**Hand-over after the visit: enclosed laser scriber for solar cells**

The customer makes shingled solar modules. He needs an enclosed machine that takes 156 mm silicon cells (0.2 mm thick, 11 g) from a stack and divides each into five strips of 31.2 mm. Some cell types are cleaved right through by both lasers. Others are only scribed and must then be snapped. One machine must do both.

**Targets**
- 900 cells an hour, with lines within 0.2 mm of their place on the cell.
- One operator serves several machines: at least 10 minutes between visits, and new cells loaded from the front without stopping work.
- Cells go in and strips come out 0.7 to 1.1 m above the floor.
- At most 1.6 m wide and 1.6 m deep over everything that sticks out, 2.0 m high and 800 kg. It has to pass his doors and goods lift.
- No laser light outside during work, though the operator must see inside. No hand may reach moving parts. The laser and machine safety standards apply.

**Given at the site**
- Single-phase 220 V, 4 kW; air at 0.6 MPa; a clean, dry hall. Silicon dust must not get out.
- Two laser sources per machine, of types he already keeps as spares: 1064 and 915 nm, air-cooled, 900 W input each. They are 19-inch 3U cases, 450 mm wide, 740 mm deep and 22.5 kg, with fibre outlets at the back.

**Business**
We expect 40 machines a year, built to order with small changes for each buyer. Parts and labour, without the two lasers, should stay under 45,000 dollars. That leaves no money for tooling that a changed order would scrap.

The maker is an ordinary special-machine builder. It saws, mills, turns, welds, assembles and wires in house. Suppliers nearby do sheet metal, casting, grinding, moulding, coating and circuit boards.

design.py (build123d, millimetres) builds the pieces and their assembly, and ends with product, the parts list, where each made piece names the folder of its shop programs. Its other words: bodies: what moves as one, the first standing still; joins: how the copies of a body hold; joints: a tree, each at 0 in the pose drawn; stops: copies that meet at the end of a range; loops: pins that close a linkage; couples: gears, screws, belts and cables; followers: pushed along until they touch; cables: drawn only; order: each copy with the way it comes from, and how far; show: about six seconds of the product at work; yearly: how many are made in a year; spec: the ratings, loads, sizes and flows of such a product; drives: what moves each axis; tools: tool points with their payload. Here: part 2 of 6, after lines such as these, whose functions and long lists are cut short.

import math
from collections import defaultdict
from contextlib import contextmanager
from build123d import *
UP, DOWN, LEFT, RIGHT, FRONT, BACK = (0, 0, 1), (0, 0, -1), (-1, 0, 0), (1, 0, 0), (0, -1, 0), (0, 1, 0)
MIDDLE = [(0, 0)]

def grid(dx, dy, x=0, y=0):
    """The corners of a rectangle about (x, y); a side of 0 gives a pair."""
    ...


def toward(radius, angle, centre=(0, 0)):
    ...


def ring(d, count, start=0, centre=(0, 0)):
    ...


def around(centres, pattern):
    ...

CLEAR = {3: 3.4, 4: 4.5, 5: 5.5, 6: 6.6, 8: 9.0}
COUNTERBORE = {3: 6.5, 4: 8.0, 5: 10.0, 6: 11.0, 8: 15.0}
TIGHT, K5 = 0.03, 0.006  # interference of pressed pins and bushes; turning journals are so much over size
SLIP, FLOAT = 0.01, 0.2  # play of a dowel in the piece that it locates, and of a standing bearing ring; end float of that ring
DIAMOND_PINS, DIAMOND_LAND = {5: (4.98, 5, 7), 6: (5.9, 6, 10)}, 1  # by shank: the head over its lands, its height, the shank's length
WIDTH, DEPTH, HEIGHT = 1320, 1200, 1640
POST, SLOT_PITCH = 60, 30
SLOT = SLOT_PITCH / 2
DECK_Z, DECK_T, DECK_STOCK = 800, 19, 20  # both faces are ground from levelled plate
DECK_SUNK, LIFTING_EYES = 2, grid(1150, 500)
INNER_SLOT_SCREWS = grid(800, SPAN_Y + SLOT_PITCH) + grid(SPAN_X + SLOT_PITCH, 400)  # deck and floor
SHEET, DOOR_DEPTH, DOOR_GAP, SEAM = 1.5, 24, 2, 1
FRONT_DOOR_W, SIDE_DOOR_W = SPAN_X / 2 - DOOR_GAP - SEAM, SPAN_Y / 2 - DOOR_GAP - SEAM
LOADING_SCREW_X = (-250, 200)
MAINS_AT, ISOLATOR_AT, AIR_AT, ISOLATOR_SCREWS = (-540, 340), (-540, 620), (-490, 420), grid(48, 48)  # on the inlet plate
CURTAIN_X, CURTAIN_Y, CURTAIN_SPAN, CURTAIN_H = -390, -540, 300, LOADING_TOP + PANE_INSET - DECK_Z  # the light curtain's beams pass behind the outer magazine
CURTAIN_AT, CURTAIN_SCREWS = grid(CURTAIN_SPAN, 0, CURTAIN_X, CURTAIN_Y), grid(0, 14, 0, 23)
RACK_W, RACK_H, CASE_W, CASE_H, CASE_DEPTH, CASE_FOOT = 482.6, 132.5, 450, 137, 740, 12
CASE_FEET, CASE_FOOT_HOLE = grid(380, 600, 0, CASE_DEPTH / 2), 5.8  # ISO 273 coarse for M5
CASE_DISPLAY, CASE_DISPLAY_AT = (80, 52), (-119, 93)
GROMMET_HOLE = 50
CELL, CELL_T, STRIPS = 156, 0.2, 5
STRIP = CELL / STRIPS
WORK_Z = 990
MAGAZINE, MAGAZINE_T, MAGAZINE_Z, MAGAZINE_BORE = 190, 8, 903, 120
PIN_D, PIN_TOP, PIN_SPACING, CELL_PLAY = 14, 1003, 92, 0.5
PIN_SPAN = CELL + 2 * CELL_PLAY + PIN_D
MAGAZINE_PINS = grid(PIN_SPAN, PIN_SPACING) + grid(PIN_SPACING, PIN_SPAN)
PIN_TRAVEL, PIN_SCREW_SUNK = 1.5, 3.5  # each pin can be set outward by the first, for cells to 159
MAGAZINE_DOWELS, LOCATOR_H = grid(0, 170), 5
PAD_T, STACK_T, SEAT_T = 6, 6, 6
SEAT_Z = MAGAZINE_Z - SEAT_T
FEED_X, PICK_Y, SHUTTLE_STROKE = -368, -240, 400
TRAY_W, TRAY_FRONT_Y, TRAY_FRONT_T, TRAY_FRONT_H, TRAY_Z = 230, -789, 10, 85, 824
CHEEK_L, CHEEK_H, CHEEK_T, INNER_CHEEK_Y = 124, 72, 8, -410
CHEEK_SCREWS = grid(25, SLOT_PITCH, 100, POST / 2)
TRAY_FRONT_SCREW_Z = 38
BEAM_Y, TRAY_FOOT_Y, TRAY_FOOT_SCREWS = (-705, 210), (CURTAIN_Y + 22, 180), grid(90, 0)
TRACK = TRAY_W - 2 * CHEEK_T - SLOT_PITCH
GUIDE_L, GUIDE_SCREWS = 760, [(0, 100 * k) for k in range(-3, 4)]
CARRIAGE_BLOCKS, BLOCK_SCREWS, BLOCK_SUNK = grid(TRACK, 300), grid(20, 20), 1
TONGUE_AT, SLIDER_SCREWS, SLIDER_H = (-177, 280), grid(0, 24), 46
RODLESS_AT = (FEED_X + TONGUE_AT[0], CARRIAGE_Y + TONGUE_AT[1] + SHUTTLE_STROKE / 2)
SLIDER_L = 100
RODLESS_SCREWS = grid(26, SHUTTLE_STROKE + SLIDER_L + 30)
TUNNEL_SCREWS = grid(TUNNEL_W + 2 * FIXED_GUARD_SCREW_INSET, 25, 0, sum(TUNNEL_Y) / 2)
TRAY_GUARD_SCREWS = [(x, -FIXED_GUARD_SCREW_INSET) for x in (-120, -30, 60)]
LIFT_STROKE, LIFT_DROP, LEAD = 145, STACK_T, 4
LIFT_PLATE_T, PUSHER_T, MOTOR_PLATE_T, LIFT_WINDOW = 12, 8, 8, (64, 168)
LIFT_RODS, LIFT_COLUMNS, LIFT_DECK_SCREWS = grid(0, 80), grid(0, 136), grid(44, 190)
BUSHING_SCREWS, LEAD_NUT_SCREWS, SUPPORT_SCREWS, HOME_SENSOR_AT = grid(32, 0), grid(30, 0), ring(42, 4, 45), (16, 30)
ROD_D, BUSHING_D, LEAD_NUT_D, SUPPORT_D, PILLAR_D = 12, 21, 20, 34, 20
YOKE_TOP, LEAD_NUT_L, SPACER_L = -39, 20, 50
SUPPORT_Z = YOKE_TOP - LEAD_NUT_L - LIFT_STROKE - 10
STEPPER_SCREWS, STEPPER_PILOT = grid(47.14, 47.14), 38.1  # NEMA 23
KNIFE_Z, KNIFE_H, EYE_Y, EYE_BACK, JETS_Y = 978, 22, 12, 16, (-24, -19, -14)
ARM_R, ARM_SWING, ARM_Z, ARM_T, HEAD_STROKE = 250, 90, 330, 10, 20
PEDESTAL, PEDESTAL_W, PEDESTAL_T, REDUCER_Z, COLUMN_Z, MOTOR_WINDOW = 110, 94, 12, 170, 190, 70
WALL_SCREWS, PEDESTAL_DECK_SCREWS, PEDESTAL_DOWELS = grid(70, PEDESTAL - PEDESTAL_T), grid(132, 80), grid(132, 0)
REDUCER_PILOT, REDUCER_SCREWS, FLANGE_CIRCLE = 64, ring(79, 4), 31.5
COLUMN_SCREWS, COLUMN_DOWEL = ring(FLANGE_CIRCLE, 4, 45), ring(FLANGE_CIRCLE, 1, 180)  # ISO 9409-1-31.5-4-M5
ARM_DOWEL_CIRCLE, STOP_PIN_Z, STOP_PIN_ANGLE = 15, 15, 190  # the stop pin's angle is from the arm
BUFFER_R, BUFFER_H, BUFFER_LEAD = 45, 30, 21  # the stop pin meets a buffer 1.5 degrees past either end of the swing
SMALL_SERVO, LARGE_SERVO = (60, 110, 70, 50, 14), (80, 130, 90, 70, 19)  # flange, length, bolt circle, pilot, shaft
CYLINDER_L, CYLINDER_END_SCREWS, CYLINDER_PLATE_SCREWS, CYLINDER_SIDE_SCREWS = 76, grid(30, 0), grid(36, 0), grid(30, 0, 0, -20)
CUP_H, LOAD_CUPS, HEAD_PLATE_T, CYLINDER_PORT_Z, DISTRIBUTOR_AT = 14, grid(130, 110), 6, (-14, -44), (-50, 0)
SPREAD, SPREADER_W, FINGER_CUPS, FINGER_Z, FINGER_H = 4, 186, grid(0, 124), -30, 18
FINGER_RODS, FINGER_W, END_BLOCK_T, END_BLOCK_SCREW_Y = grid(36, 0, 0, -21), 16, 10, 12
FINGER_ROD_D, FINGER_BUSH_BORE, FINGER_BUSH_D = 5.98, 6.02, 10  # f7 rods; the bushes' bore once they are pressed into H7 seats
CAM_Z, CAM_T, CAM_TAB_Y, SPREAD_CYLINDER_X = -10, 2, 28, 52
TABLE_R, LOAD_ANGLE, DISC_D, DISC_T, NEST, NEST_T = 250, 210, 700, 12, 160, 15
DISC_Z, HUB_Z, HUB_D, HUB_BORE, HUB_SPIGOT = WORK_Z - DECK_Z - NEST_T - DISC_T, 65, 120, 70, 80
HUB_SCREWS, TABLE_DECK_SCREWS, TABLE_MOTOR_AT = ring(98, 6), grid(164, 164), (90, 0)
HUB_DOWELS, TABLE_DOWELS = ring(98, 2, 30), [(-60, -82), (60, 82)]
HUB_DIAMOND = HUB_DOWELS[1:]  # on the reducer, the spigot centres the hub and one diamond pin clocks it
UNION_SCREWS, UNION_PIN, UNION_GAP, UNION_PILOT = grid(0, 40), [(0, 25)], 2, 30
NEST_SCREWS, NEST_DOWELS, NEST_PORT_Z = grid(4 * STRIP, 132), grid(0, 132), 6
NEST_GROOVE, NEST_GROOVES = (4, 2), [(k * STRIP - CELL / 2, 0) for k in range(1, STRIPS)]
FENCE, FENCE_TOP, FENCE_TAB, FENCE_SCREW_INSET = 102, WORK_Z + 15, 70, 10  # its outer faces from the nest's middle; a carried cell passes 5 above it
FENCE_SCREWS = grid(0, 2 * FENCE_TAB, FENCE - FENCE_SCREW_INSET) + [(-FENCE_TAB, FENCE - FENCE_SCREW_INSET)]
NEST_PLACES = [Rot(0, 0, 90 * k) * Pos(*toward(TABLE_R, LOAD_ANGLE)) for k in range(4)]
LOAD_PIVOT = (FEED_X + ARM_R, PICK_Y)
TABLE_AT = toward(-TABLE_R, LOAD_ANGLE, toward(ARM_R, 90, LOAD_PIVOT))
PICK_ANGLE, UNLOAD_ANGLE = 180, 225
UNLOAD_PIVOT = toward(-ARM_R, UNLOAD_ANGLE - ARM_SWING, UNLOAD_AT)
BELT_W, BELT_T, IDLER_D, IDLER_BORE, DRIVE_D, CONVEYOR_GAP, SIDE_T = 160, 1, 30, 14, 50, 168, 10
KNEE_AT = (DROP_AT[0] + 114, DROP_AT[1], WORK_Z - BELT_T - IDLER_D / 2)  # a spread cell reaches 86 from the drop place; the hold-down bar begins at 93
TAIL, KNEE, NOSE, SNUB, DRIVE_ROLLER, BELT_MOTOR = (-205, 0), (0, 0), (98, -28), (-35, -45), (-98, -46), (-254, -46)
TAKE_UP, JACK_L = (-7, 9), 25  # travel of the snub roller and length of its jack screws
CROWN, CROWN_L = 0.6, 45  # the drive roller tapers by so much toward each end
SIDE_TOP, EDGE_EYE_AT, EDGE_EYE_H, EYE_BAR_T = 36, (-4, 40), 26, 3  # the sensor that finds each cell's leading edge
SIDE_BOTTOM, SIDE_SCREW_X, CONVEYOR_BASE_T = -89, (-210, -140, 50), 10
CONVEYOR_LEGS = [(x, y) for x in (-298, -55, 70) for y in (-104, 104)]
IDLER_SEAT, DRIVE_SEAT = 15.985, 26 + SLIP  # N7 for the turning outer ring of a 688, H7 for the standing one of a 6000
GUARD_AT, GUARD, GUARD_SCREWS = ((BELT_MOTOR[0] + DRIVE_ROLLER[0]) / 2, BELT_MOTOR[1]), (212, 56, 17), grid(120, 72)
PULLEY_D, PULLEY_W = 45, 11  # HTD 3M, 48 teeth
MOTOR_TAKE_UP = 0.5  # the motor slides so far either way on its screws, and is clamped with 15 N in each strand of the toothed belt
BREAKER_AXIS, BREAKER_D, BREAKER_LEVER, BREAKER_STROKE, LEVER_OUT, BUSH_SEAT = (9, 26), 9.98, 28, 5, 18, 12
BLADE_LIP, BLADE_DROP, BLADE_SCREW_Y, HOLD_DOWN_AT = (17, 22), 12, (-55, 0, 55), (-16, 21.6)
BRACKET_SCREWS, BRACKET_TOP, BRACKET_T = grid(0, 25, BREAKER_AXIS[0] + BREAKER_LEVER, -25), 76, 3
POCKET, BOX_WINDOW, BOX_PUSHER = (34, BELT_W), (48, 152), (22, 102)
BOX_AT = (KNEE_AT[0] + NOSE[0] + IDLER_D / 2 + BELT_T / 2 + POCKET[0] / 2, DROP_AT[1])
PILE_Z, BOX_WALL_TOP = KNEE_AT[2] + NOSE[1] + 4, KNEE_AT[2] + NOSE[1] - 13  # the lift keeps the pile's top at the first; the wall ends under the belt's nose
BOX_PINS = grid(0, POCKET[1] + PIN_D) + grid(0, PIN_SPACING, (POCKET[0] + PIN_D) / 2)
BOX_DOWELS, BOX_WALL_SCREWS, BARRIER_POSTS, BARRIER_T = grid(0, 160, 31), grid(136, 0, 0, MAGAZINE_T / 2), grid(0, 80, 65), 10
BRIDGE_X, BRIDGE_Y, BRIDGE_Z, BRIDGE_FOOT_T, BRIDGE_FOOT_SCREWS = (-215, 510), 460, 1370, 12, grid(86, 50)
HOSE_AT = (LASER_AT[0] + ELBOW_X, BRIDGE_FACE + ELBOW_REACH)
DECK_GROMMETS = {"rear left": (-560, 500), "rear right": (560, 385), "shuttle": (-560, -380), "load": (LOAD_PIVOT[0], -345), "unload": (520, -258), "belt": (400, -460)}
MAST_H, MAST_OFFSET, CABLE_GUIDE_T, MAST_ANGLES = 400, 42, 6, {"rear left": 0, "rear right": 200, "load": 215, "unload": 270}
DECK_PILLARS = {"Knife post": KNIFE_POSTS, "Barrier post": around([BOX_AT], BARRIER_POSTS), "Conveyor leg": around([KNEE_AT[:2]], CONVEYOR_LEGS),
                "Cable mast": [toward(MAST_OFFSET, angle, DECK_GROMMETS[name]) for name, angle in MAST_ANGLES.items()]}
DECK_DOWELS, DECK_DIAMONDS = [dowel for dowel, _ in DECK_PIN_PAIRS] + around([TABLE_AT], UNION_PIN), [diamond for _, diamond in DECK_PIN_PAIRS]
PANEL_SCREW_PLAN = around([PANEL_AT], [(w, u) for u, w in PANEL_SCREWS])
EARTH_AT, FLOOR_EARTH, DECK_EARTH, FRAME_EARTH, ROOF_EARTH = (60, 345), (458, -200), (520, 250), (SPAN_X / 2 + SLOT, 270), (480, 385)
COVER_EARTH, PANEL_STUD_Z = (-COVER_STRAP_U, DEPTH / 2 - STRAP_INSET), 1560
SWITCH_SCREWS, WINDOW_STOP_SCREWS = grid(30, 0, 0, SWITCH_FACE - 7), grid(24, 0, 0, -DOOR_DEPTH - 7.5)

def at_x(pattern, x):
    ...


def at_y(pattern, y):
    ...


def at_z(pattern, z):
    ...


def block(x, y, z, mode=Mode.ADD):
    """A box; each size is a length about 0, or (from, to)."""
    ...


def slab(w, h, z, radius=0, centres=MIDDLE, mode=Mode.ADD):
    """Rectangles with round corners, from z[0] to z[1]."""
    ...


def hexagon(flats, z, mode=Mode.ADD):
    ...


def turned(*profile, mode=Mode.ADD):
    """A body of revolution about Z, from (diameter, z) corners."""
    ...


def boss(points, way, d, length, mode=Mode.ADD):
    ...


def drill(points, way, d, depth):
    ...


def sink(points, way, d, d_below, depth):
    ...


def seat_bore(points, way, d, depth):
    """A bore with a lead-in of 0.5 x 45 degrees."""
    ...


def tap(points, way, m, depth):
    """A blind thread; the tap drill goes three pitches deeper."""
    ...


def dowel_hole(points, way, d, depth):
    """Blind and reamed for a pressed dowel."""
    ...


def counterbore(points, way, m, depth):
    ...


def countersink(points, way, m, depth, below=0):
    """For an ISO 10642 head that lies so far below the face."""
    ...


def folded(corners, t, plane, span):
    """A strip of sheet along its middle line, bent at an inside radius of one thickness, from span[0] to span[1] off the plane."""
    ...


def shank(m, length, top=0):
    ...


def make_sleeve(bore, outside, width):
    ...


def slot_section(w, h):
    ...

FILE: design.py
def make_mushroom_cap():
    with BuildPart() as cap:
        turned((0, 6), (24, 6), (24, 18), (40, 22), (40, 34), (0, 34))
        fillet(cap.edges().filter_by(GeomType.CIRCLE).sort_by(Axis.Z)[-1], 5)
    return cap.part


def make_isolator():
    with BuildPart() as switch:
        slab(64, 64, (0, 8), 6)
        boss(at_z(MIDDLE, 8), UP, 48, 8)
        slab(12, 52, (16, 32), 4)
        turned((0, 0), (22, 0), (22, -14), (20, -14), (20, -60), (0, -60))
        drill(at_z(ISOLATOR_SCREWS, 0), UP, 4, 8)
    return switch.part


def make_bulkhead(bore):
    with BuildPart() as gland:  # M20 x 1.5
        hexagon(24, (0, 8))
        turned((0, 24), (16, 24), (22, 18), (22, 8), (20, 8), (20, -12), (0, -12))
        drill(at_z(MIDDLE, -12), UP, bore, 36)
    return gland.part


def make_laser_case():
    """The origin lies on the roof under the middle of the front."""
    middle, grip_x = CASE_FOOT + CASE_H / 2, CASE_W / 2 - 6
    front = Plane.XZ.shift_origin((0, 0, middle))
    with BuildPart() as case:
        block(CASE_W, (4, CASE_DEPTH), (CASE_FOOT, CASE_FOOT + CASE_H))
        block(CASE_W - 24, (4, 8), (middle + RACK_H / 2, CASE_FOOT + CASE_H - 1), Mode.SUBTRACT)  # the seam under the lid
        with BuildSketch(front):
            RectangleRounded(RACK_W, RACK_H, 3)
            with GridLocations(465, 116, 2, 2):
                SlotOverall(10, 7, mode=Mode.SUBTRACT)
            with Locations((CASE_DISPLAY_AT[0], CASE_DISPLAY_AT[1] - middle)):
                RectangleRounded(*CASE_DISPLAY, 4, mode=Mode.SUBTRACT)
        extrude(amount=-4)
        with BuildSketch(Plane.YZ.offset(-grip_x), Plane.YZ.offset(grip_x)):
            with Locations((0, middle)):
                RectangleRounded(76, RACK_H - 2, 8)
                RectangleRounded(58, RACK_H - 20, 4, mode=Mode.SUBTRACT)
                Rectangle(40, RACK_H, align=(Align.MIN, Align.CENTER), mode=Mode.SUBTRACT)
        extrude(amount=6, both=True)
        boss(at_z(CASE_FEET, 0), UP, 30, CASE_FOOT)
        drill(at_z(CASE_FEET, 0), UP, 5, CASE_FOOT)
    return case.part


def make_laser_display():
    with BuildPart() as display:
        with BuildSketch(Plane.XZ):
            with Locations(CASE_DISPLAY_AT):
                RectangleRounded(*CASE_DISPLAY, 4)
        extrude(amount=-4)
    return display.part


# ---------------------------------------------------------------- Tray, shuttle and magazines

def make_tray_beam():
    with BuildPart() as beam:
        extrude(Plane.YZ * slot_section(SLOT_PITCH, POST), BEAM_Y[1] - BEAM_Y[0])
    return beam.part


def make_tray_foot():
    with BuildPart() as foot:
        slab(TRACK + SLOT_PITCH, 36, (0, TRAY_Z - DECK_Z), 3)
        counterbore(at_z(grid(TRACK, 0), 0), UP, 6, TRAY_Z - DECK_Z)
        drill(at_z(TRAY_FOOT_SCREWS, 0), UP, CLEAR[6], TRAY_Z - DECK_Z)
    return foot.part


def make_tray_cheek():
    with BuildPart() as cheek:
        with BuildSketch():
            Rectangle(CHEEK_L, CHEEK_H, align=Align.MIN)
            with Locations((33, POST / 2)):
                SlotOverall(16, 9, rotation=90, mode=Mode.SUBTRACT)
        extrude(amount=CHEEK_T)
        drill(at_z(CHEEK_SCREWS, 0), UP, CLEAR[4], CHEEK_T)
        tap([(0, TRAY_FRONT_SCREW_Z, CHEEK_T / 2)], RIGHT, 4, 13)
    return cheek.part


def make_tray_front():
    with BuildPart() as plate:
        slab(TRAY_W + 6, TRAY_FRONT_H, (0, TRAY_FRONT_T), 2, [(0, TRAY_FRONT_H / 2)])
        counterbore(at_z(grid(TRAY_W - CHEEK_T, 0, 0, TRAY_FRONT_SCREW_Z), TRAY_FRONT_T), DOWN, 4, TRAY_FRONT_T)
    return plate.part


def make_guide_rail():
    holes = [(0, y, 8) for y in range(-375, 376, 25)]
    with BuildPart() as rail:  # MGN12; every fourth hole takes a screw
        block(12, GUIDE_L, (0, 8))
        for side in (-1, 1):
            block((side * 5, side * 6), GUIDE_L, (4.5, 6.5), Mode.SUBTRACT)
        drill(holes, DOWN, CLEAR[3], 8)
        drill(holes, DOWN, 6, 4.5)
    return rail.part


def make_guide_block():
    with BuildPart() as runner:  # MGN12H
        block(27, 45, (3, 13))
        block(10.1, 45, (3, 8.05), Mode.SUBTRACT)
        block(12.1, 45, (6.45, 8.05), Mode.SUBTRACT)
        block(12.1, 45, (3, 4.55), Mode.SUBTRACT)
        drill(at_z(BLOCK_SCREWS, 13), DOWN, 3, 3.5)
    return runner.part


def make_locating_pin():
    """z = 0 is the face that it stands out of."""
    with BuildPart() as pin:
        turned((0, -SEAT_T), (5, -SEAT_T), (6, 0.5 - SEAT_T), (6, 2), (5, 3.5), (2, LOCATOR_H), (0, LOCATOR_H))
    return pin.part


def locating_holes(pattern):
    """With the pins' noses, their mouths draw a magazine or box in from 3 aside."""
    drill(at_z(pattern, 0), UP, 6.2, MAGAZINE_T)
    sink(at_z(pattern, 0), UP, 8.6, 4.6, 2)


def make_carriage():
    with BuildPart() as plate:
        with BuildSketch() as outline:
            Rectangle(TRACK + 28, SHUTTLE_STROKE + MAGAZINE + 10)
            with Locations((0, TONGUE_AT[1])):
                Rectangle(12 - TONGUE_AT[0], 40, align=(Align.MAX, Align.CENTER))
            with Locations(*CARRIAGE_BLOCKS):
                Rectangle(42, 50)
            fillet(outline.vertices(), 3)
        extrude(amount=SEAT_T)
        drill(at_z(grid(0, SHUTTLE_STROKE), 0), UP, MAGAZINE_BORE, SEAT_T)
        drill(at_z(around(grid(0, SHUTTLE_STROKE), MAGAZINE_DOWELS), 0), UP, 6 - TIGHT, SEAT_T)
        countersink(at_z(around(CARRIAGE_BLOCKS, BLOCK_SCREWS), SEAT_T), DOWN, 3, SEAT_T, BLOCK_SUNK)
        drill(at_z(around([TONGUE_AT], SLIDER_SCREWS), 0), UP, CLEAR[5], SEAT_T)
    return plate.part


def make_drive_block():
    with BuildPart() as riser:  # between the cylinder's slider and the carriage
        slab(20, 40, (0, SEAT_Z - DECK_Z - SLIDER_H))
        drill(at_z(SLIDER_SCREWS, 0), UP, CLEAR[5], SEAT_Z - DECK_Z)
    return riser.part


def make_rodless_barrel():
    inside = SHUTTLE_STROKE + SLIDER_L
    with BuildPart() as barrel:
        block(40, inside + 60, (0, 42))
        block(40, inside, (34, 42), Mode.SUBTRACT)
        drill([(0, -inside / 2, 17)], BACK, 20, inside)
        block(6.1, inside, (17, 34), Mode.SUBTRACT)
        drill(at_z(RODLESS_SCREWS, 0), UP, CLEAR[5], 42)
        drill(at_z(RODLESS_SCREWS, 42), DOWN, COUNTERBORE[5], 32)
    return barrel.part


def make_rodless_slider():
    with BuildPart() as slider:
        block(38, SLIDER_L, (34.05, SLIDER_H))
        block(6, SLIDER_L - 30, (17, 35))
        boss([(0, 5 - SLIDER_L / 2, 17)], BACK, 19.9, SLIDER_L - 10)
        drill(at_z(SLIDER_SCREWS, SLIDER_H), DOWN, 5, 10)
    return slider.part


def make_magazine_base():
    """The pins are set to the cell's size in counterbored slots, and clamped from below."""
    slots = [Rot(0, 0, 90 * k) * Pos(x, y) for k in range(4) for x, y in grid(0, PIN_SPACING, (PIN_SPAN + PIN_TRAVEL) / 2)]
    with BuildPart() as base:
        slab(MAGAZINE, MAGAZINE, (0, MAGAZINE_T), 10)
        drill(at_z(MIDDLE, 0), UP, MAGAZINE_BORE, MAGAZINE_T)
        locating_holes(MAGAZINE_DOWELS)
        for width, depth in ((CLEAR[5], MAGAZINE_T), (COUNTERBORE[5], PIN_SCREW_SUNK)):
            with BuildSketch():
                with Locations(*slots):
                    SlotCenterToCenter(PIN_TRAVEL, width)
            extrude(amount=depth, mode=Mode.SUBTRACT)
    return base.part


def upright_pin(base_z):
    length = PIN_TOP - base_z - MAGAZINE_T
    with BuildPart() as pin:
        turned((0, 0), (PIN_D, 0), (PIN_D, length - 2), (PIN_D - 2, length), (0, length))
        tap(at_z(MIDDLE, 0), UP, 5, 14)
    return pin.part


def make_guide_pin():
    return upright_pin(MAGAZINE_Z)


def make_stack_pad():
    with BuildPart() as pad:
        slab(CELL + CELL_PLAY, PIN_SPAN, (0, PAD_T), 8)
        drill(at_z(MAGAZINE_PINS[4:], 0), UP, PIN_D + CELL_PLAY, PAD_T)
    return pad.part


def make_box_base():
    with BuildPart() as base:
        slab(58, POCKET[1] + 2 * PIN_D + 6, (0, MAGAZINE_T), 5, [(29 - POCKET[0] / 2, 0)])
        slab(BOX_PUSHER[0] + 4, BOX_PUSHER[1] + 4, (0, MAGAZINE_T), 7, mode=Mode.SUBTRACT)
        locating_holes(BOX_DOWELS)
        countersink(at_z(BOX_PINS, 0), UP, 5, MAGAZINE_T)
        tap(at_x(BOX_WALL_SCREWS, -POCKET[0] / 2), RIGHT, 4, 10)
    return base.part


def make_box_wall():
    """It closes the pocket toward the belt for 119 above the pad: 595 strips."""
    height = BOX_WALL_TOP - DECK_Z
    with BuildPart() as wall:
        slab(POCKET[1], height, (0, SHEET), 3, [(0, height / 2)])
        drill(at_z(BOX_WALL_SCREWS, 0), UP, CLEAR[4], SHEET)
    return wall.part


def make_box_pin():
    return upright_pin(DECK_Z)


def make_strip_pad():
    """It rises past the belt's nose, which overhangs the box's wall."""
    with BuildPart() as pad:
        slab(POCKET[0] - 2 * BELT_T, POCKET[1] - CELL_PLAY, (0, PAD_T), 3)
    return pad.part


def make_pile_barrier():
    """A fork round the box; its beam runs along the pile's top, beside the end pins."""
    back = BARRIER_POSTS[0][0]
    with BuildPart() as fork:
        block((6, back + 10), 220, (0, BARRIER_T))
        block((6, back - 10), 200, (0, BARRIER_T), Mode.SUBTRACT)
        drill(at_z(BARRIER_POSTS, 0), UP, CLEAR[6], BARRIER_T)
    return fork.part


def make_strip_pile():
    with BuildPart() as pile:
        slab(STRIP, CELL, (0, STACK_T))
    return pile.part


def make_cells(thickness):
    with BuildPart() as cells:
        slab(CELL, CELL, (0, thickness))
        chamfer(cells.edges().filter_by(Axis.Z), 2)
    return cells.part


# ---------------------------------------------------------------- Deck

def make_deck():
    lifts, pivots = [(FEED_X, PICK_Y), BOX_AT], [LOAD_PIVOT, UNLOAD_PIVOT]
    switches = [catch.point(p)[:2] for catch in door_switch_places().values() for p in at_y(SWITCH_SCREWS, 0)]
    stops = [WALLS[side].point(p)[:2] for side in WINDOW_WALLS for p in at_y(WINDOW_STOP_SCREWS, 0)]
    guards = around([(CURTAIN_X, CURTAIN_Y)], TUNNEL_SCREWS + TRAY_GUARD_SCREWS)
    taps = {4: switches + stops + around(CURTAIN_AT, CURTAIN_SCREWS),
            5: [DECK_EARTH, COVER_EARTH] + guards + around([RODLESS_AT], RODLESS_SCREWS) + [(x - SEAM - FRONT_DOOR_W / 2, SLOT - DEPTH / 2) for x in LOADING_SCREW_X],
            6: around(lifts, LIFT_DECK_SCREWS) + around(pivots, PEDESTAL_DECK_SCREWS) + around([(FEED_X, y) for y in TRAY_FOOT_Y], TRAY_FOOT_SCREWS),
            8: around([TABLE_AT], TABLE_DECK_SCREWS) + around([(x, BRIDGE_Y) for x in BRIDGE_X], BRIDGE_FOOT_SCREWS),
            16: LIFTING_EYES}
    through = (0, DECK_T)
    with BuildPart() as deck:
        slab(WIDTH, DEPTH, through)
        slab(2 * POST + 2, 2 * POST + 2, through, 0, grid(WIDTH, DEPTH), Mode.SUBTRACT)
        fillet(deck.edges().filter_by(Axis.Z), 2)
        for window, place in zip((LIFT_WINDOW, BOX_WINDOW), lifts):
            slab(*window, through, 6, [place], Mode.SUBTRACT)
        slab(MOTOR_WINDOW, MOTOR_WINDOW, through, 10, pivots, Mode.SUBTRACT)
        slab(88, 88, through, 10, around([TABLE_AT], [TABLE_MOTOR_AT]), Mode.SUBTRACT)
        drill(at_z(DECK_GROMMETS.values(), 0), UP, GROMMET_HOLE, DECK_T)
        drill(at_z([HOSE_AT], 0), UP, 60, DECK_T)
        drill(at_z([TABLE_AT], 0), UP, 32, DECK_T)
        countersink(at_z(INNER_SLOT_SCREWS, DECK_T), DOWN, 6, DECK_T, DECK_SUNK)
        for m, places in taps.items():
            drill(at_z(places, 0), UP, m, DECK_T)
        drill(at_z(PANEL_SCREW_PLAN, 0), UP, CLEAR[5], DECK_T)
        drill(at_z(DECK_DOWELS + DECK_DIAMONDS + around([BOX_AT], BOX_DOWELS), 0), UP, 6 - TIGHT, DECK_T)
        countersink(at_z(sum(DECK_PILLARS.values(), []), 0), UP, 6, DECK_T)
    return deck.part


def pillar(length, d=PILLAR_D):
    with BuildPart() as bar:
        turned((0, 0), (d - 1, 0), (d, 0.5), (d, length - 0.5), (d - 1, length), (0, length))
        tap(at_z(MIDDLE, 0), UP, 6, 18)
        tap(at_z(MIDDLE, length), DOWN, 6, 18)
    return bar.part


def make_cable_mast():
    return pillar(MAST_H, 25)


def make_cable_guide():
    """The cables that rise from a grommet pass through its eye and are tied to it."""
    with BuildPart() as guide:
        boss(at_z(MIDDLE, 0), UP, GROMMET_HOLE + 12, CABLE_GUIDE_T)
        slab(MAST_OFFSET, 25, (0, CABLE_GUIDE_T), 12, [(MAST_OFFSET - 8, 0)])
        drill(at_z(MIDDLE, 0), UP, GROMMET_HOLE - 6, CABLE_GUIDE_T)
        drill([(MAST_OFFSET, 0, 0)], UP, CLEAR[6], CABLE_GUIDE_T)
    return guide.part


# ---------------------------------------------------------------- Motors

def make_stepper_stator():
    with BuildPart() as stator:
        slab(57, 57, (-76, 0), 5)
        boss(at_z(MIDDLE, 0), UP, STEPPER_PILOT, 1.6)
        block(18, 10, (-84, -76))
        drill(at_z(MIDDLE, 1.6), DOWN, 8.06, 72)
        drill(at_z(MIDDLE, -12), DOWN, 36, 50)
        slab(12, 12, (-76, -5), 3, grid(50, 50), Mode.SUBTRACT)
        drill(at_z(STEPPER_SCREWS, 0), DOWN, 5.1, 5)
    return stator.part


def make_stepper_rotor():
    with BuildPart() as rotor:
        turned((0, 24), (7, 24), (8, 23.5), (8, -12.05), (35.4, -12.05), (35.4, -61.95), (8, -61.95), (8, -70), (0, -70))
        block((3.5, 5), 8, (8, 24), Mode.SUBTRACT)
    return rotor.part


def make_servo_stator(flange, length, circle, pilot, shaft):
    with BuildPart() as stator:
        slab(flange, flange, (-length, 0), 4)
        drill(at_z(ring(circle + 6, 4, 45), -8), DOWN, 18, length)
        boss(at_z(MIDDLE, 0), UP, pilot - 0.04, 3)
        boss(at_z(grid(24, 0), -length), DOWN, 16, 12)
        drill(at_z(MIDDLE, 3), DOWN, shaft + 0.06, length - 20)
        drill(at_z(MIDDLE, -15), DOWN, flange / 2 + 1, length - 55)
        drill(at_z(ring(circle, 4, 45), 0), DOWN, CLEAR[5], 8)
    return stator.part


def make_servo_rotor(flange, length, circle, pilot, shaft):
    with BuildPart() as rotor:
        turned((0, 28), (shaft - 1, 28), (shaft, 27.5), (shaft, -15.05), (flange / 2, -15.05), (flange / 2, 40.05 - length), (shaft, 40.05 - length), (shaft, 24 - length), (0, 24 - length))
    return rotor.part


# ---------------------------------------------------------------- Lifts

def make_lift_head_plate():
    with BuildPart() as plate:
        slab(66, 206, (0, LIFT_PLATE_T), 5)
        seat_bore(at_z(LIFT_RODS, LIFT_PLATE_T), DOWN, BUSHING_D + 0.1, LIFT_PLATE_T)
        drill(at_z(around(LIFT_RODS, BUSHING_SCREWS), 0), UP, 4, LIFT_PLATE_T)
        drill(at_z(LIFT_COLUMNS + LIFT_DECK_SCREWS, 0), UP, CLEAR[6], LIFT_PLATE_T)
    return plate.part


def make_lift_bearing_plate():
    with BuildPart() as plate:
        slab(58, 160, (0, LIFT_PLATE_T), 8)
        seat_bore(at_z(MIDDLE, LIFT_PLATE_T), DOWN, SUPPORT_D, LIFT_PLATE_T)
        drill(at_z(SUPPORT_SCREWS, 0), UP, 4, LIFT_PLATE_T)
        drill(at_z([HOME_SENSOR_AT], 0), UP, 8.2, LIFT_PLATE_T)
        drill(at_z(LIFT_COLUMNS, 0), UP, CLEAR[6], LIFT_PLATE_T)
    return plate.part


def make_lift_motor_plate():
    with BuildPart() as plate:
        slab(60, 160, (0, MOTOR_PLATE_T), 8)
        seat_bore(at_z(MIDDLE, 0), UP, STEPPER_PILOT + 0.1, MOTOR_PLATE_T)
        drill(at_z(STEPPER_SCREWS, 0), UP, 4, MOTOR_PLATE_T)
        drill(at_z(LIFT_COLUMNS, 0), UP, CLEAR[6], MOTOR_PLATE_T)
    return plate.part


def make_lift_yoke():
    with BuildPart() as yoke:
        slab(44, 104, (0, LIFT_PLATE_T), 8)
        seat_bore(at_z(MIDDLE, LIFT_PLATE_T), DOWN, LEAD_NUT_D + 0.2, LIFT_PLATE_T)
        drill(at_z(LEAD_NUT_SCREWS, 0), UP, 4, LIFT_PLATE_T)
        drill(at_z(LIFT_RODS, 0), UP, CLEAR[6], LIFT_PLATE_T)
    return yoke.part


def pusher_plate(w, h, radius):
    with BuildPart() as pusher:
        slab(w, h, (0, PUSHER_T), radius)
        countersink(at_z(LIFT_RODS, PUSHER_T), DOWN, 6, PUSHER_T)
    return pusher.part


def make_lift_pusher():
    return pusher_plate(56, 102, 14)


def make_box_pusher():
    return pusher_plate(*BOX_PUSHER, 5)


def make_long_pillar():
    return pillar(-SUPPORT_Z)


def make_lift_spacer():
    return make_sleeve(CLEAR[6], PILLAR_D, SPACER_L)


def make_ball_bushing():
    with BuildPart() as bushing:  # LMH12L
        slab(42, 27, (0, 6), 12)
        boss(at_z(MIDDLE, 0), DOWN, BUSHING_D, LIFT_PLATE_T - YOKE_TOP)
        drill(at_z(MIDDLE, 6), DOWN, ROD_D + 0.04, 60)
        drill(at_z(BUSHING_SCREWS, 0), UP, CLEAR[4], 6)
    return bushing.part


def make_lead_nut():
    with BuildPart() as nut:
        slab(40, 24, (0, 5), 8)
        boss(at_z(MIDDLE, 0), DOWN, LEAD_NUT_D, LEAD_NUT_L)
        drill(at_z(MIDDLE, 5), DOWN, 12.1, 30)
        drill(at_z(LEAD_NUT_SCREWS, 0), UP, CLEAR[4], 5)
    return nut.part


def make_lead_screw():
    top = LIFT_STROKE + 45
    with BuildPart() as screw:
        turned((0, top), (10, top), (12, top - 1), (12, 8), (10, 8), (10, -23), (8, -23), (8, -42), (0, -42))
    return screw.part


def make_support_housing():
    with BuildPart() as housing:  # FK10
        slab(42, 42, (0, 10), 4)
        boss(at_z(MIDDLE, 0), DOWN, SUPPORT_D - 0.04, 16)
        turned((0, 10), (14, 10), (14, 8.05), (16.1, 8.05), (16.1, 4.05), (20.1, 4.05), (20.1, -12.05), (16.1, -12.05), (16.1, -16), (0, -16), mode=Mode.SUBTRACT)
        counterbore(at_z(SUPPORT_SCREWS, 10), DOWN, 4, 10)
    return housing.part


def make_support_rings():
    with BuildPart() as rings:
        turned((10, 8), (16, 8), (16, 4), (20, 4), (20, -12), (16, -12), (16, -17), (10, -17))
    return rings.part


def make_coupling():
    with BuildPart() as coupling:
        turned((8, 0), (25, 0), (25, 10), (21, 10), (21, 20), (25, 20), (25, 30), (8, 30))
    return coupling.part


def make_barrel_sensor(d, length):
    with BuildPart() as sensor:
        shank(d, length)
    return sensor.part


def make_barrier_post():
    return pillar(PILE_Z - BARRIER_T / 2 - DECK_Z)


def make_knife_post():
    return pillar(KNIFE_Z - DECK_Z)


def make_air_knife():
    """Three jets toward +X part the top cells; the stack-top sensor looks the same way."""
    level = WORK_Z - KNIFE_Z - 1
    with BuildPart() as knife:
        slab(20, 80, (0, KNIFE_H), 2)
        counterbore(at_z(MIDDLE, KNIFE_H), DOWN, 6, KNIFE_H)
        drill([(0, -40, level)], BACK, 5, 6)
        drill([(0, -40, level)], BACK, 4.2, 30)
        drill([(10, y, level) for y in JETS_Y], LEFT, 1.5, 10)
        drill([(10, EYE_Y, level)], LEFT, 6.2, 20)
    return knife.part


def make_air_fitting():
    with BuildPart() as fitting:
        hexagon(8, (0, 5))
        boss(at_z(MIDDLE, 5), UP, 8, 9)
        shank(5, 4)
        drill(at_z(MIDDLE, -4), UP, 2.5, 18)
    return fitting.part


# ---------------------------------------------------------------- Swing arms and heads

def make_pedestal_base():
    with BuildPart() as base:
        slab(150, 120, (0, PEDESTAL_T), 5)
        slab(MOTOR_WINDOW, MOTOR_WINDOW, (0, PEDESTAL_T), 10, mode=Mode.SUBTRACT)
        counterbore(at_z(WALL_SCREWS, 0), UP, 6, PEDESTAL_T)
        drill(at_z(PEDESTAL_DECK_SCREWS, 0), UP, CLEAR[6], PEDESTAL_T)
        drill(at_z(PEDESTAL_DOWELS, 0), UP, 6 + SLIP, PEDESTAL_T)
    return base.part


def make_pedestal_wall():
    height, screws = REDUCER_Z - PEDESTAL_T, [(x, PEDESTAL_T / 2) for x, _ in WALL_SCREWS[::2]]
    with BuildPart() as wall:
        block(PEDESTAL_W, (0, height), (0, PEDESTAL_T))
        tap(at_y(screws, 0), BACK, 6, 16)
        tap(at_y(screws, height), FRONT, 6, 16)
    return wall.part


def buffer_places(arm_angle):
    return [toward(BUFFER_R, arm_angle + STOP_PIN_ANGLE + turn) for turn in (BUFFER_LEAD, -ARM_SWING - BUFFER_LEAD)]


def make_pedestal_top():
    """It has the buffer holes of both arms."""
    with BuildPart() as top:
        slab(PEDESTAL_W, PEDESTAL + 4, (0, PEDESTAL_T), 5)
        seat_bore(at_z(MIDDLE, 0), UP, REDUCER_PILOT, PEDESTAL_T)
        drill(at_z(REDUCER_SCREWS, 0), UP, 4, PEDESTAL_T)
        drill(at_z(buffer_places(PICK_ANGLE) + buffer_places(UNLOAD_ANGLE), 0), UP, 8, PEDESTAL_T)
        drill(at_z(WALL_SCREWS, 0), UP, CLEAR[6], PEDESTAL_T)
    return top.part


def make_planetary_housing():
    flange, _, circle, pilot, _ = SMALL_SERVO
    with BuildPart() as housing:
        turned((0, 7), (REDUCER_PILOT - 1, 7), (REDUCER_PILOT - 0.04, 6.5), (REDUCER_PILOT - 0.04, 0), (86, 0), (86, -5), (70, -5), (70, -45), (0, -45))
        slab(flange, flange, (-75, -45), 4)
        turned((0, 7), (40.1, 7), (40.1, 0.05), (56.1, 0.05), (56.1, -30.05), (26.1, -30.05), (26.1, -68.05), (20, -68.05), (20, -71), (pilot, -71), (pilot, -75), (0, -75), mode=Mode.SUBTRACT)
        drill(at_z(ring(circle, 4, 45), -75), UP, 5, 12)
        drill(at_z(REDUCER_SCREWS, 0), DOWN, CLEAR[4], 5)
    return housing.part


def make_planetary_output():
    top = COLUMN_Z - REDUCER_Z
    with BuildPart() as carrier:
        turned((0, top - 4), (20, top - 4), (20, top), (40, top), (40, 0), (56, 0), (56, -30), (8, -30), (8, -14), (0, -14))
        drill(at_z(COLUMN_SCREWS, top), DOWN, 5, 10)
        drill(at_z(COLUMN_DOWEL, top), DOWN, 5 + SLIP, 6)
    return carrier.part


def make_planetary_input():
    with BuildPart() as sun:
        turned((0, -15), (7, -15), (7, -30.1), (26, -30.1), (26, -68), (14, -68), (14, -45), (0, -45))
    return sun.part


def make_arm_column():
    """Two dowels drive the arm: 36 N m shear each with 190 MPa and press on the arm with 75."""
    shoulder = ARM_Z - COLUMN_Z
    with BuildPart() as column:
        turned((0, -3), (19, -3), (19.96, -2.5), (19.96, 0), (44, 0), (44, 8), (22, 8), (22, shoulder), (0, shoulder))
        tap(at_z(MIDDLE, shoulder), DOWN, 6, 18)
        dowel_hole(at_z(ring(ARM_DOWEL_CIRCLE, 2), shoulder), DOWN, 4, 10)
        drill([(11, 0, STOP_PIN_Z)], LEFT, 10 - TIGHT, 22)
        drill(at_z(COLUMN_DOWEL, 0), UP, 5 - TIGHT, 8)
        drill(at_z(COLUMN_SCREWS, 0), UP, CLEAR[5], 8)
    return column.part


def make_arm_cap():
    with BuildPart() as cap:
        turned((CLEAR[6], 0), (30, 0), (30, 3), (28, 4), (CLEAR[6], 4))
    return cap.part


def make_swing_arm():
    """The cylinder sits square to the arm on the load side, and at 45 degrees on the unload side."""
    spacing = 2 * CYLINDER_END_SCREWS[1][0]
    with BuildPart() as arm:
        with BuildSketch():
            with Locations((ARM_R / 2, 0)):
                SlotCenterToCenter(ARM_R, 48)
                SlotOverall(ARM_R - 90, 20, mode=Mode.SUBTRACT)
        extrude(amount=ARM_T)
        drill(at_z(MIDDLE, 0), UP, CLEAR[6], ARM_T)
        drill(at_z(ring(ARM_DOWEL_CIRCLE, 2, STOP_PIN_ANGLE), 0), UP, 4 + SLIP, ARM_T)
        drill(at_z(ring(spacing, 2, 0, (ARM_R, 0)) + ring(spacing, 2, -UNLOAD_ANGLE, (ARM_R, 0)), 0), UP, CLEAR[4], ARM_T)
    return arm.part


def make_twin_cylinder():
    with BuildPart() as barrel:
        slab(46, 20, (10 - CYLINDER_L, 0), 2)
        boss([(23, 0, z) for z in CYLINDER_PORT_Z], RIGHT, 8, 8)
        drill(at_z(grid(22, 0), -30), DOWN, 12, 8 + HEAD_STROKE)
        drill(at_z(grid(22, 0), -30), DOWN, 6.06, 40)
        drill(at_z(CYLINDER_END_SCREWS, 0), DOWN, 4, 10)
        drill(at_y(CYLINDER_SIDE_SCREWS, -10), BACK, CLEAR[4], 20)
    return barrel.part

def make_twin_rods():
    with BuildPart() as rods:
        slab(46, 18, (-CYLINDER_L, 8 - CYLINDER_L), 2)
        boss(at_z(grid(22, 0), -30), DOWN, 6, CYLINDER_L - 38)
        boss(at_z(grid(22, 0), -30), DOWN, 11.94, 8)
        drill(at_z(CYLINDER_PLATE_SCREWS, -CYLINDER_L), UP, 4, 8)
    return rods.part


def make_suction_plate():
    w, h = (2 * v + 14 for v in LOAD_CUPS[-1])
    with BuildPart() as plate:
        with BuildSketch() as outline:
            Rectangle(w, h)
            with Locations(*grid(0, h)):
                Rectangle(w - 32, h - 30, mode=Mode.SUBTRACT)
            fillet(outline.vertices(), 6)
        extrude(amount=HEAD_PLATE_T)
        drill(at_z(LOAD_CUPS + [DISTRIBUTOR_AT], 0), UP, 5, HEAD_PLATE_T)
        drill(at_z(CYLINDER_PLATE_SCREWS, 0), UP, CLEAR[4], HEAD_PLATE_T)
    return plate.part


def make_cup_stem():
    with BuildPart() as stem:
        hexagon(8, (8, CUP_H))
        turned((0, 5), (3, 5), (5, 6), (5, 6.5), (3, 6.5), (3, 8), (0, 8))  # the bead that the cup is pushed over
        turned((0, CUP_H), (5, CUP_H), (5, 48), (2.1, 48), (2.1, 51), (2.5, 51), (1.8, 54), (0, 54))  # barb for 3 x 2 tube
        drill(at_z(MIDDLE, 0), UP, 1.2, 54)
    return stem.part


def make_suction_cup():
    """Its bellows give 3, which takes up the difference in height between an arm's two stations."""
    with BuildPart() as cup:
        turned((13, 0), (15, 0), (9, 2.5), (14, 5), (8, 7), (8, 8), (3, 8), (3, 6.5), (6, 6.5), (11.5, 5), (7, 2.5))
    return cup.part


def make_vacuum_distributor():
    with BuildPart() as distributor:
        turned((0, 0), (12, 0), (12, 20), (22, 22), (22, 38), (10, 40), (10, 46), (0, 46))
        shank(5, 6)
    return distributor.part


def spread_cylinder_screws():
    return [(SPREAD_CYLINDER_X + x, CAM_TAB_Y - CYLINDER_L - z) for x, z in CYLINDER_SIDE_SCREWS]


def make_spreader_plate():
    with BuildPart() as plate:
        slab(SPREADER_W, 62, (0, HEAD_PLATE_T), 3, [(0, -5)])
        drill(at_z(grid(SPREADER_W - END_BLOCK_T, END_BLOCK_SCREW_Y), 0), UP, CLEAR[4], HEAD_PLATE_T)
        countersink(at_z(CYLINDER_PLATE_SCREWS, 0), UP, 4, HEAD_PLATE_T)
        drill(at_z(spread_cylinder_screws(), 0), UP, 4, HEAD_PLATE_T)
        drill(at_z([DISTRIBUTOR_AT], 0), UP, 5, HEAD_PLATE_T)
    return plate.part


def make_spreader_end():
    with BuildPart() as end:
        block(52, (FINGER_Z, -HEAD_PLATE_T), (0, END_BLOCK_T))
        drill(at_z(FINGER_RODS, 0), UP, FINGER_ROD_D - TIGHT, END_BLOCK_T)
        tap(at_y(grid(END_BLOCK_SCREW_Y, 0, 0, END_BLOCK_T / 2), -HEAD_PLATE_T), FRONT, 4, 12)
    return end.part


def make_spreader_finger():
    with BuildPart() as finger:
        block(FINGER_W, 138, (FINGER_Z, FINGER_Z + FINGER_H))
        drill(at_z(FINGER_CUPS, FINGER_Z), UP, 5, FINGER_H)
        drill(at_z(MIDDLE, FINGER_Z), UP, 4 - TIGHT, FINGER_H)
        drill(at_x(FINGER_RODS, -FINGER_W / 2), RIGHT, FINGER_BUSH_D, FINGER_W)
    return finger.part


def make_spreader_cam():
    """Its fanned slots part the fingers as it moves toward +Y."""
    middle, tab = CAM_Z + CAM_T / 2, CAM_TAB_Y + CAM_T / 2
    with BuildPart() as cam:
        with BuildSketch(Plane.XY.offset(CAM_Z)):
            with Locations((0, -4)):
                RectangleRounded(162, 52, 3)
            for k in range(-2, 3):
                SlotCenterPoint((k * (STRIP + SPREAD / 2), -HEAD_STROKE / 2), (k * (STRIP - SPREAD / 20), HEAD_STROKE / 20), 4.3, mode=Mode.SUBTRACT)
        extrude(amount=CAM_T)
        folded([(20, middle), (tab, middle), (tab, 18)], CAM_T, Plane.YZ, (SPREAD_CYLINDER_X - 23, SPREAD_CYLINDER_X + 23))
        drill(at_y(around([(SPREAD_CYLINDER_X, 10)], CYLINDER_PLATE_SCREWS), CAM_TAB_Y), BACK, CLEAR[4], CAM_T)
    return cam.part


# ---------------------------------------------------------------- Index table

def make_rotary_housing():
    flange, _, circle, pilot, _ = LARGE_SERVO
    motor = [TABLE_MOTOR_AT]
    with BuildPart() as housing:
        slab(190, 190, (0, 15), 10)
        boss(at_z(MIDDLE, 15), UP, 176, 40)
        boss(at_z(motor, 0), UP, 70, 50)
        slab(flange, flange, (-25, 0), 4, motor)
        turned((0, 55), (HUB_D + 0.1, 55), (HUB_D + 0.1, 42.05), (160.1, 42.05), (160.1, 19.95), (HUB_BORE, 19.95), (HUB_BORE, 0), (0, 0), mode=Mode.SUBTRACT)
        drill(at_z(motor, -25), UP, pilot, 4)
        drill(at_z(motor, -25), UP, 24, 10)
        drill(at_z(motor, -18.05), UP, 32.1, 28.1)
        drill(at_z(motor, 10), UP, 20, 32)
        drill(at_z(ring(circle, 4, 45, TABLE_MOTOR_AT), -25), UP, 5, 12)
        drill(at_z(TABLE_DECK_SCREWS, 0), UP, CLEAR[8], 15)
        drill(at_z(TABLE_DOWELS, 0), UP, 6 + SLIP, 15)
    return housing.part


def make_rotary_output():
    with BuildPart() as wheel:
        turned((HUB_BORE, 20), (160, 20), (160, 42), (HUB_D, 42), (HUB_D, HUB_Z), (HUB_SPIGOT, HUB_Z), (HUB_SPIGOT, HUB_Z - 4), (HUB_BORE, HUB_Z - 4))
        drill(at_z(HUB_SCREWS, HUB_Z), DOWN, 8, 14)
        drill(at_z(HUB_DOWELS, HUB_Z), DOWN, 6 + SLIP, 8)
    return wheel.part


def make_rotary_pinion():
    with BuildPart() as pinion:
        turned((0, 41), (18, 41), (18, 10), (32, 10), (32, -18), (19, -18), (19, 5), (0, 5))
    return pinion.part


def make_union_stator():
    """It hangs on the rotor, clear of the deck. A pin in its radial slot only keeps it from turning."""
    with BuildPart() as stator:
        turned((0, UNION_GAP), (64, UNION_GAP), (64, 120), (30.1, 120), (30.1, 110.05), (40.1, 110.05), (40.1, 19.95), (0, 19.95))
        slab(6.02, 10, (UNION_GAP, 12), 3, UNION_PIN, Mode.SUBTRACT)
        boss(at_z(ring(18, 4, 45), UNION_GAP), DOWN, 8, 10 + UNION_GAP)
    return stator.part


def make_union_rotor():
    with BuildPart() as rotor:
        turned((0, 20), (40, 20), (40, 110), (30, 110), (30, 121), (52, 121), (52, DISC_Z + 4),
               (UNION_PILOT - 0.2, DISC_Z + 4), (UNION_PILOT - 0.2, DISC_Z + 8), (UNION_PILOT - 2, DISC_Z + 9), (0, DISC_Z + 9))
        drill(at_z(UNION_SCREWS, DISC_Z + 4), DOWN, 4, 12)
        boss(at_z(ring(18, 4, 45), DISC_Z + 4), UP, 8, 10)
    return rotor.part


def make_table_hub():
    spigot, upper, h = HUB_SPIGOT - 0.04, HUB_SPIGOT - 0.2, DISC_Z - HUB_Z
    with BuildPart() as hub:
        turned((HUB_BORE, -3), (spigot - 1, -3), (spigot, -2.5), (spigot, 0), (HUB_D, 0), (HUB_D, h), (upper, h), (upper, h + 2.5), (upper - 1, h + 3), (HUB_BORE, h + 3))
        drill(at_z(HUB_SCREWS, 0), UP, CLEAR[8], h)
        dowel_hole(at_z(HUB_DIAMOND, 0), UP, 6, DIAMOND_PINS[6][2] + 2)
        dowel_hole(at_z(HUB_DOWELS, h), DOWN, 6, 8)
    return hub.part


def on_nests(pattern):
    return [tuple((place * Pos(x, y)).position) for place in NEST_PLACES for x, y in pattern]


def make_table_disc():
    with BuildPart() as disc:
        boss(at_z(MIDDLE, 0), UP, DISC_D, DISC_T)
        seat_bore(at_z(MIDDLE, 0), UP, HUB_SPIGOT, 4)
        drill(at_z(MIDDLE, 0), UP, UNION_PILOT, DISC_T)
        drill(at_z(ring(2 * TABLE_R, 4, LOAD_ANGLE + 48), 0), UP, 130, DISC_T)
        drill(at_z(HUB_SCREWS, 0), UP, CLEAR[8], DISC_T)
        drill(at_z(UNION_SCREWS, 0), UP, CLEAR[4], DISC_T)
        drill(at_z(HUB_DOWELS, 0), UP, 6 + SLIP, DISC_T)
        drill(on_nests(FENCE_SCREWS), UP, 4, DISC_T)
        drill(on_nests(NEST_SCREWS), UP, 5, DISC_T)
        drill(on_nests(NEST_DOWELS), UP, 6 - TIGHT, DISC_T)
    return disc.part


def make_vacuum_nest():
    """Four relief grooves leave five bars. The chamber beneath is sealed to the disc with anaerobic sealant."""
    with BuildPart() as nest:
        slab(NEST, NEST, (0, NEST_T), 5)
        slab(140, 108, (0, 9), 8, mode=Mode.SUBTRACT)
        slab(NEST_GROOVE[0], NEST, (NEST_T - NEST_GROOVE[1], NEST_T), 0, NEST_GROOVES, Mode.SUBTRACT)
        drill([(k * STRIP, y, NEST_T) for k in range(-2, 3) for y in (-45, -15, 15, 45)], DOWN, 2, 7)
        counterbore(at_z(NEST_SCREWS, NEST_T), DOWN, 5, NEST_T)
        drill(at_z(NEST_DOWELS, 0), UP, 6.2, NEST_T)
        drill([(NEST / 2, 0, NEST_PORT_Z)], LEFT, 5, 11)
    return nest.part


def make_light_fence():
    """It stands on two sides of a nest and closes the gap under the hood toward the loading opening. Y is up; the wall with the tube's notch lies on z = 0."""
    skin, height, foot = SHEET / 2, FENCE_TOP - WORK_Z + NEST_T, FENCE_SCREW_INSET + 7
    with BuildPart() as fence:
        folded([(-FENCE, -skin), (FENCE - skin, -skin), (FENCE - skin, -2 * FENCE)], SHEET, Plane.XZ, (-height, -4))
        for u in (-FENCE_TAB, FENCE_TAB):
            folded([(10, -skin), (skin, -skin), (skin, -foot)], SHEET, Plane.YZ, (u - 12, u + 12))
        folded([(FENCE - skin, 10), (FENCE - skin, skin), (FENCE - foot, skin)], SHEET, Plane.XY, (-FENCE - FENCE_TAB - 12, -FENCE - FENCE_TAB + 12))
        block(12, (0, NEST_PORT_Z + 4), (-SHEET, 0), Mode.SUBTRACT)
        drill([(v, 0, u - FENCE) for u, v in FENCE_SCREWS], BACK, CLEAR[4], SHEET)
    return fence.part


# ---------------------------------------------------------------- Conveyor and breaker

def conveyor_side(inner):
    """Lies flat, with its inner face at z = inner."""
    way = UP if inner == 0 else DOWN
    with BuildSketch() as outline:
        Polygon((-288, SIDE_BOTTOM), (62, SIDE_BOTTOM), (62, -44), (110, -44), (110, -18), (22, 7), (22, SIDE_TOP), (-26, SIDE_TOP), (-26, 12), (-225, 12), (-288, -12), align=None)
        fillet(outline.vertices(), 6)
        with Locations((SNUB[0], SNUB[1] + sum(TAKE_UP) / 2)):
            SlotCenterToCenter(TAKE_UP[1] - TAKE_UP[0], CLEAR[4], rotation=90, mode=Mode.SUBTRACT)
    extrude(outline.sketch, SIDE_T, dir=UP)
    drill(at_z([TAIL, KNEE, NOSE, HOLD_DOWN_AT], 0), UP, CLEAR[4], SIDE_T)
    drill(at_z([BREAKER_AXIS], 0), UP, BUSH_SEAT, SIDE_T)
    drill(at_z([DRIVE_ROLLER], 0), UP, 21, SIDE_T)
    seat_bore(at_z([DRIVE_ROLLER], inner), way, DRIVE_SEAT, 8 + FLOAT)
    tap([(x, SIDE_BOTTOM, SIDE_T / 2) for x in SIDE_SCREW_X], BACK, 5, 12)
    tap([(EDGE_EYE_AT[0], SIDE_TOP, SIDE_T / 2)], FRONT, 4, 9)
    jack = [(SNUB[0], SIDE_BOTTOM, SIDE_T / 2)]
    drill(jack, BACK, 4, SNUB[1] + TAKE_UP[0] - SIDE_BOTTOM)
    drill(jack, BACK, CLEAR[4], 19)


def make_front_side_plate():
    with BuildPart() as side:
        conveyor_side(0)
        seat_bore(at_z([BELT_MOTOR], 0), UP, STEPPER_PILOT + 2 * MOTOR_TAKE_UP, SIDE_T)
        drill(at_z(around([BELT_MOTOR], STEPPER_SCREWS), 0), UP, 4, SIDE_T)
        drill(at_z(BRACKET_SCREWS, 0), UP, 5, SIDE_T)
        drill(at_z(around([GUARD_AT], GUARD_SCREWS), 0), UP, 4, SIDE_T)
    return side.part


def make_rear_side_plate():
    with BuildPart() as side:
        conveyor_side(SIDE_T)
    return side.part


def on_sides(*places):
    """In plan, the middles of both side plates at these places along the belt."""
    return around([(x, 0) for x in places], grid(0, CONVEYOR_GAP + SIDE_T))


def make_sensor_bar():
    with BuildPart() as bar:
        block(15, CONVEYOR_GAP + 2 * SIDE_T, EYE_BAR_T)
        drill(at_z(on_sides(0), -EYE_BAR_T / 2), UP, CLEAR[4], EYE_BAR_T)
        drill([(0, EDGE_EYE_AT[1], -EYE_BAR_T / 2)], UP, 6.2, EYE_BAR_T)
    return bar.part


def make_conveyor_base():
    with BuildPart() as base:
        slab(392, 230, (0, CONVEYOR_BASE_T), 6, [(-114, 0)])
        drill(at_z(CONVEYOR_LEGS, 0), UP, CLEAR[6], CONVEYOR_BASE_T)
        drill(at_z(on_sides(*SIDE_SCREW_X, SNUB[0]), 0), UP, CLEAR[5], CONVEYOR_BASE_T)
    return base.part


def make_conveyor_leg():
    return pillar(KNEE_AT[2] + SIDE_BOTTOM - CONVEYOR_BASE_T - DECK_Z)


def make_idler_roller():
    half = BELT_W / 2 + 2
    with BuildPart() as roller:
        end = [(IDLER_D, half - 0.5), (IDLER_D - 1, half), (IDLER_SEAT + 0.8, half), (IDLER_SEAT, half - 0.4), (IDLER_SEAT, half - 5), (IDLER_BORE, half - 5)]
        turned(*end, *[(d, -z) for d, z in end[::-1]])
    return roller.part


def make_idler_axle():
    half, shoulder = CONVEYOR_GAP / 2, BELT_W / 2 - 3 - FLOAT
    with BuildPart() as axle:
        end = [(10, shoulder), (8 - SLIP, shoulder), (8 - SLIP, half - 0.4), (7.2, half), (0, half)]
        turned(*end, *[(d, -z) for d, z in end[::-1]])
        tap(at_z(MIDDLE, half), DOWN, 4, 12)
        tap(at_z(MIDDLE, -half), UP, 4, 12)
    return axle.part


def make_drive_roller():
    half = CONVEYOR_GAP / 2
    with BuildPart() as roller:
        turned((0, half + 23), (7, half + 23), (8, half + 22.5), (8, half + 11), (9, half + 11), (10 + K5, half + 10.5), (10 + K5, half), (14, half), (14, half - 2),
               (DRIVE_D - CROWN, half - 2), (DRIVE_D, half - CROWN_L), (DRIVE_D, CROWN_L - half), (DRIVE_D - CROWN, 2 - half),
               (14, 2 - half), (14, -half), (10 + K5, -half), (10 + K5, -half - 7.5), (9, -half - 8), (0, -half - 8))
        block((3.5, 5), 8, (half + 12, half + 23), Mode.SUBTRACT)
    return roller.part


def belt_outline(wheels, out):
    """The loop round wheels (centre, radius) in clockwise order; a wheel of negative radius presses from outside."""
    wheels = [(Vector(*centre), radius + out) for centre, radius in wheels]
    runs = []
    for (a, ra), (b, rb) in zip(wheels, wheels[1:] + wheels[:1]):
        normal = (b - a).normalized().rotate(Axis.Z, math.degrees(math.acos((ra - rb) / (b - a).length)))
        runs.append((a + normal * ra, b + normal * rb))
    with BuildSketch() as loop:
        with BuildLine():
            for (start, end), (onward, _) in zip(runs, runs[1:] + runs[:1]):
                Line(start, end)
                TangentArc(end, onward, tangent=end - start)
        make_face()
    return loop.sketch


def belt(wheels, thickness, width):
    with BuildPart() as loop:
        extrude(belt_outline(wheels, thickness), width / 2, both=True)
        extrude(belt_outline(wheels, 0), width / 2, both=True, mode=Mode.SUBTRACT)
    return loop.part


def make_conveyor_belt():
    r = IDLER_D / 2
    return belt([(TAIL, r), (KNEE, r), (NOSE, r), (SNUB, -r - BELT_T), (DRIVE_ROLLER, DRIVE_D / 2)], BELT_T, BELT_W)


def make_toothed_belt():
    return belt([(BELT_MOTOR, PULLEY_D / 2), (DRIVE_ROLLER, PULLEY_D / 2)], 1.5, PULLEY_W - 2.4)  # the teeth of belt and pulleys are left off


def make_belt_pulley():
    with BuildPart() as pulley:
        rim = PULLEY_D + 5
        turned((8, 0), (rim, 0), (rim, 1), (PULLEY_D, 1), (PULLEY_D, PULLEY_W - 1), (rim, PULLEY_W - 1), (rim, PULLEY_W), (8, PULLEY_W))
        drill([(0, 0, PULLEY_W / 2)], RIGHT, 4, PULLEY_D)
    return pulley.part


def make_belt_guard():
    x, y, front, foot = GUARD[0] / 2, GUARD[1] / 2, GUARD[2], SHEET / 2
    with BuildPart() as guard:
        folded([(-y - 14, foot), (-y, foot), (-y, front), (y, front), (y, foot), (y + 14, foot)], SHEET, Plane.YZ, (4 - x, x - 4))
        folded([(-x, 1), (-x, front), (x, front), (x, 1)], SHEET, Plane.XZ, (4 - y, y - 4))
        drill(at_z(GUARD_SCREWS, 0), UP, CLEAR[4], SHEET)
    return guard.part


def make_flanged_bush():
    with BuildPart() as bush:
        turned((10.04, -1), (16, -1), (16, 0), (BUSH_SEAT + TIGHT, 0), (BUSH_SEAT + TIGHT, SIDE_T), (10.04, SIDE_T))
    return bush.part


def make_hold_down_bar():
    """Set 0.6 over the belt with a feeler gauge. The blade then bends a strip by 2.2 mm; a groove of 0.08 snaps at 1.2."""
    with BuildPart() as bar:
        boss(at_z(MIDDLE, -CONVEYOR_GAP / 2), UP, 10, CONVEYOR_GAP)
        tap(at_z(MIDDLE, CONVEYOR_GAP / 2), DOWN, 4, 12)
        tap(at_z(MIDDLE, -CONVEYOR_GAP / 2), UP, 4, 12)
    return bar.part


def make_breaker_shaft():
    outer = CONVEYOR_GAP / 2 + SIDE_T
    end = outer + LEVER_OUT + 5
    with BuildPart() as shaft:
        turned((0, -outer), (9, -outer), (BREAKER_D, 0.5 - outer), (BREAKER_D, end - 0.5), (9, end), (0, end))
        block(10, (3, 5), CONVEYOR_GAP - 2, Mode.SUBTRACT)
        block(10, (3, 5), (end - 10, end), Mode.SUBTRACT)
        drill([(0, 3, z) for z in BLADE_SCREW_Y], FRONT, 4, 8)
    return shaft.part


def make_breaker_blade():
    with BuildPart() as blade:
        block((-5, BLADE_LIP[1]), (3, 7), CONVEYOR_GAP - 2.2)
        block(BLADE_LIP, (3 - BLADE_DROP, 3), CONVEYOR_GAP - 2.2)
        drill([(0, 7, z) for z in BLADE_SCREW_Y], FRONT, CLEAR[4], 4)
    return blade.part


def make_breaker_lever():
    with BuildPart() as lever:
        with BuildSketch() as outline:
            Polygon((-10, -9), (10, -9), (20, -6), (36, -6), (36, 6), (20, 6), (10, 11), (-10, 11), align=None)
            fillet(outline.vertices(), 5.5)
            Circle(5, mode=Mode.SUBTRACT)
            with Locations((BREAKER_LEVER, 0)):
                SlotCenterToCenter(2, 4.1, mode=Mode.SUBTRACT)
        extrude(amount=4, both=True)
        drill([(0, 11, 0)], FRONT, 4, 8)
    return lever.part


def make_breaker_bracket():
    x, skin = BRACKET_SCREWS[0][0], BRACKET_T / 2
    with BuildPart() as bracket:
        folded([(-48, skin), (BRACKET_TOP - skin, skin), (BRACKET_TOP - skin, LEVER_OUT + 13)], BRACKET_T, Plane.YZ, (x - 14, x + 14))
        drill(at_z(BRACKET_SCREWS, 0), UP, CLEAR[5], BRACKET_T)
        drill([(x, BRACKET_TOP, LEVER_OUT)], FRONT, 10.2, BRACKET_T)
    return bracket.part
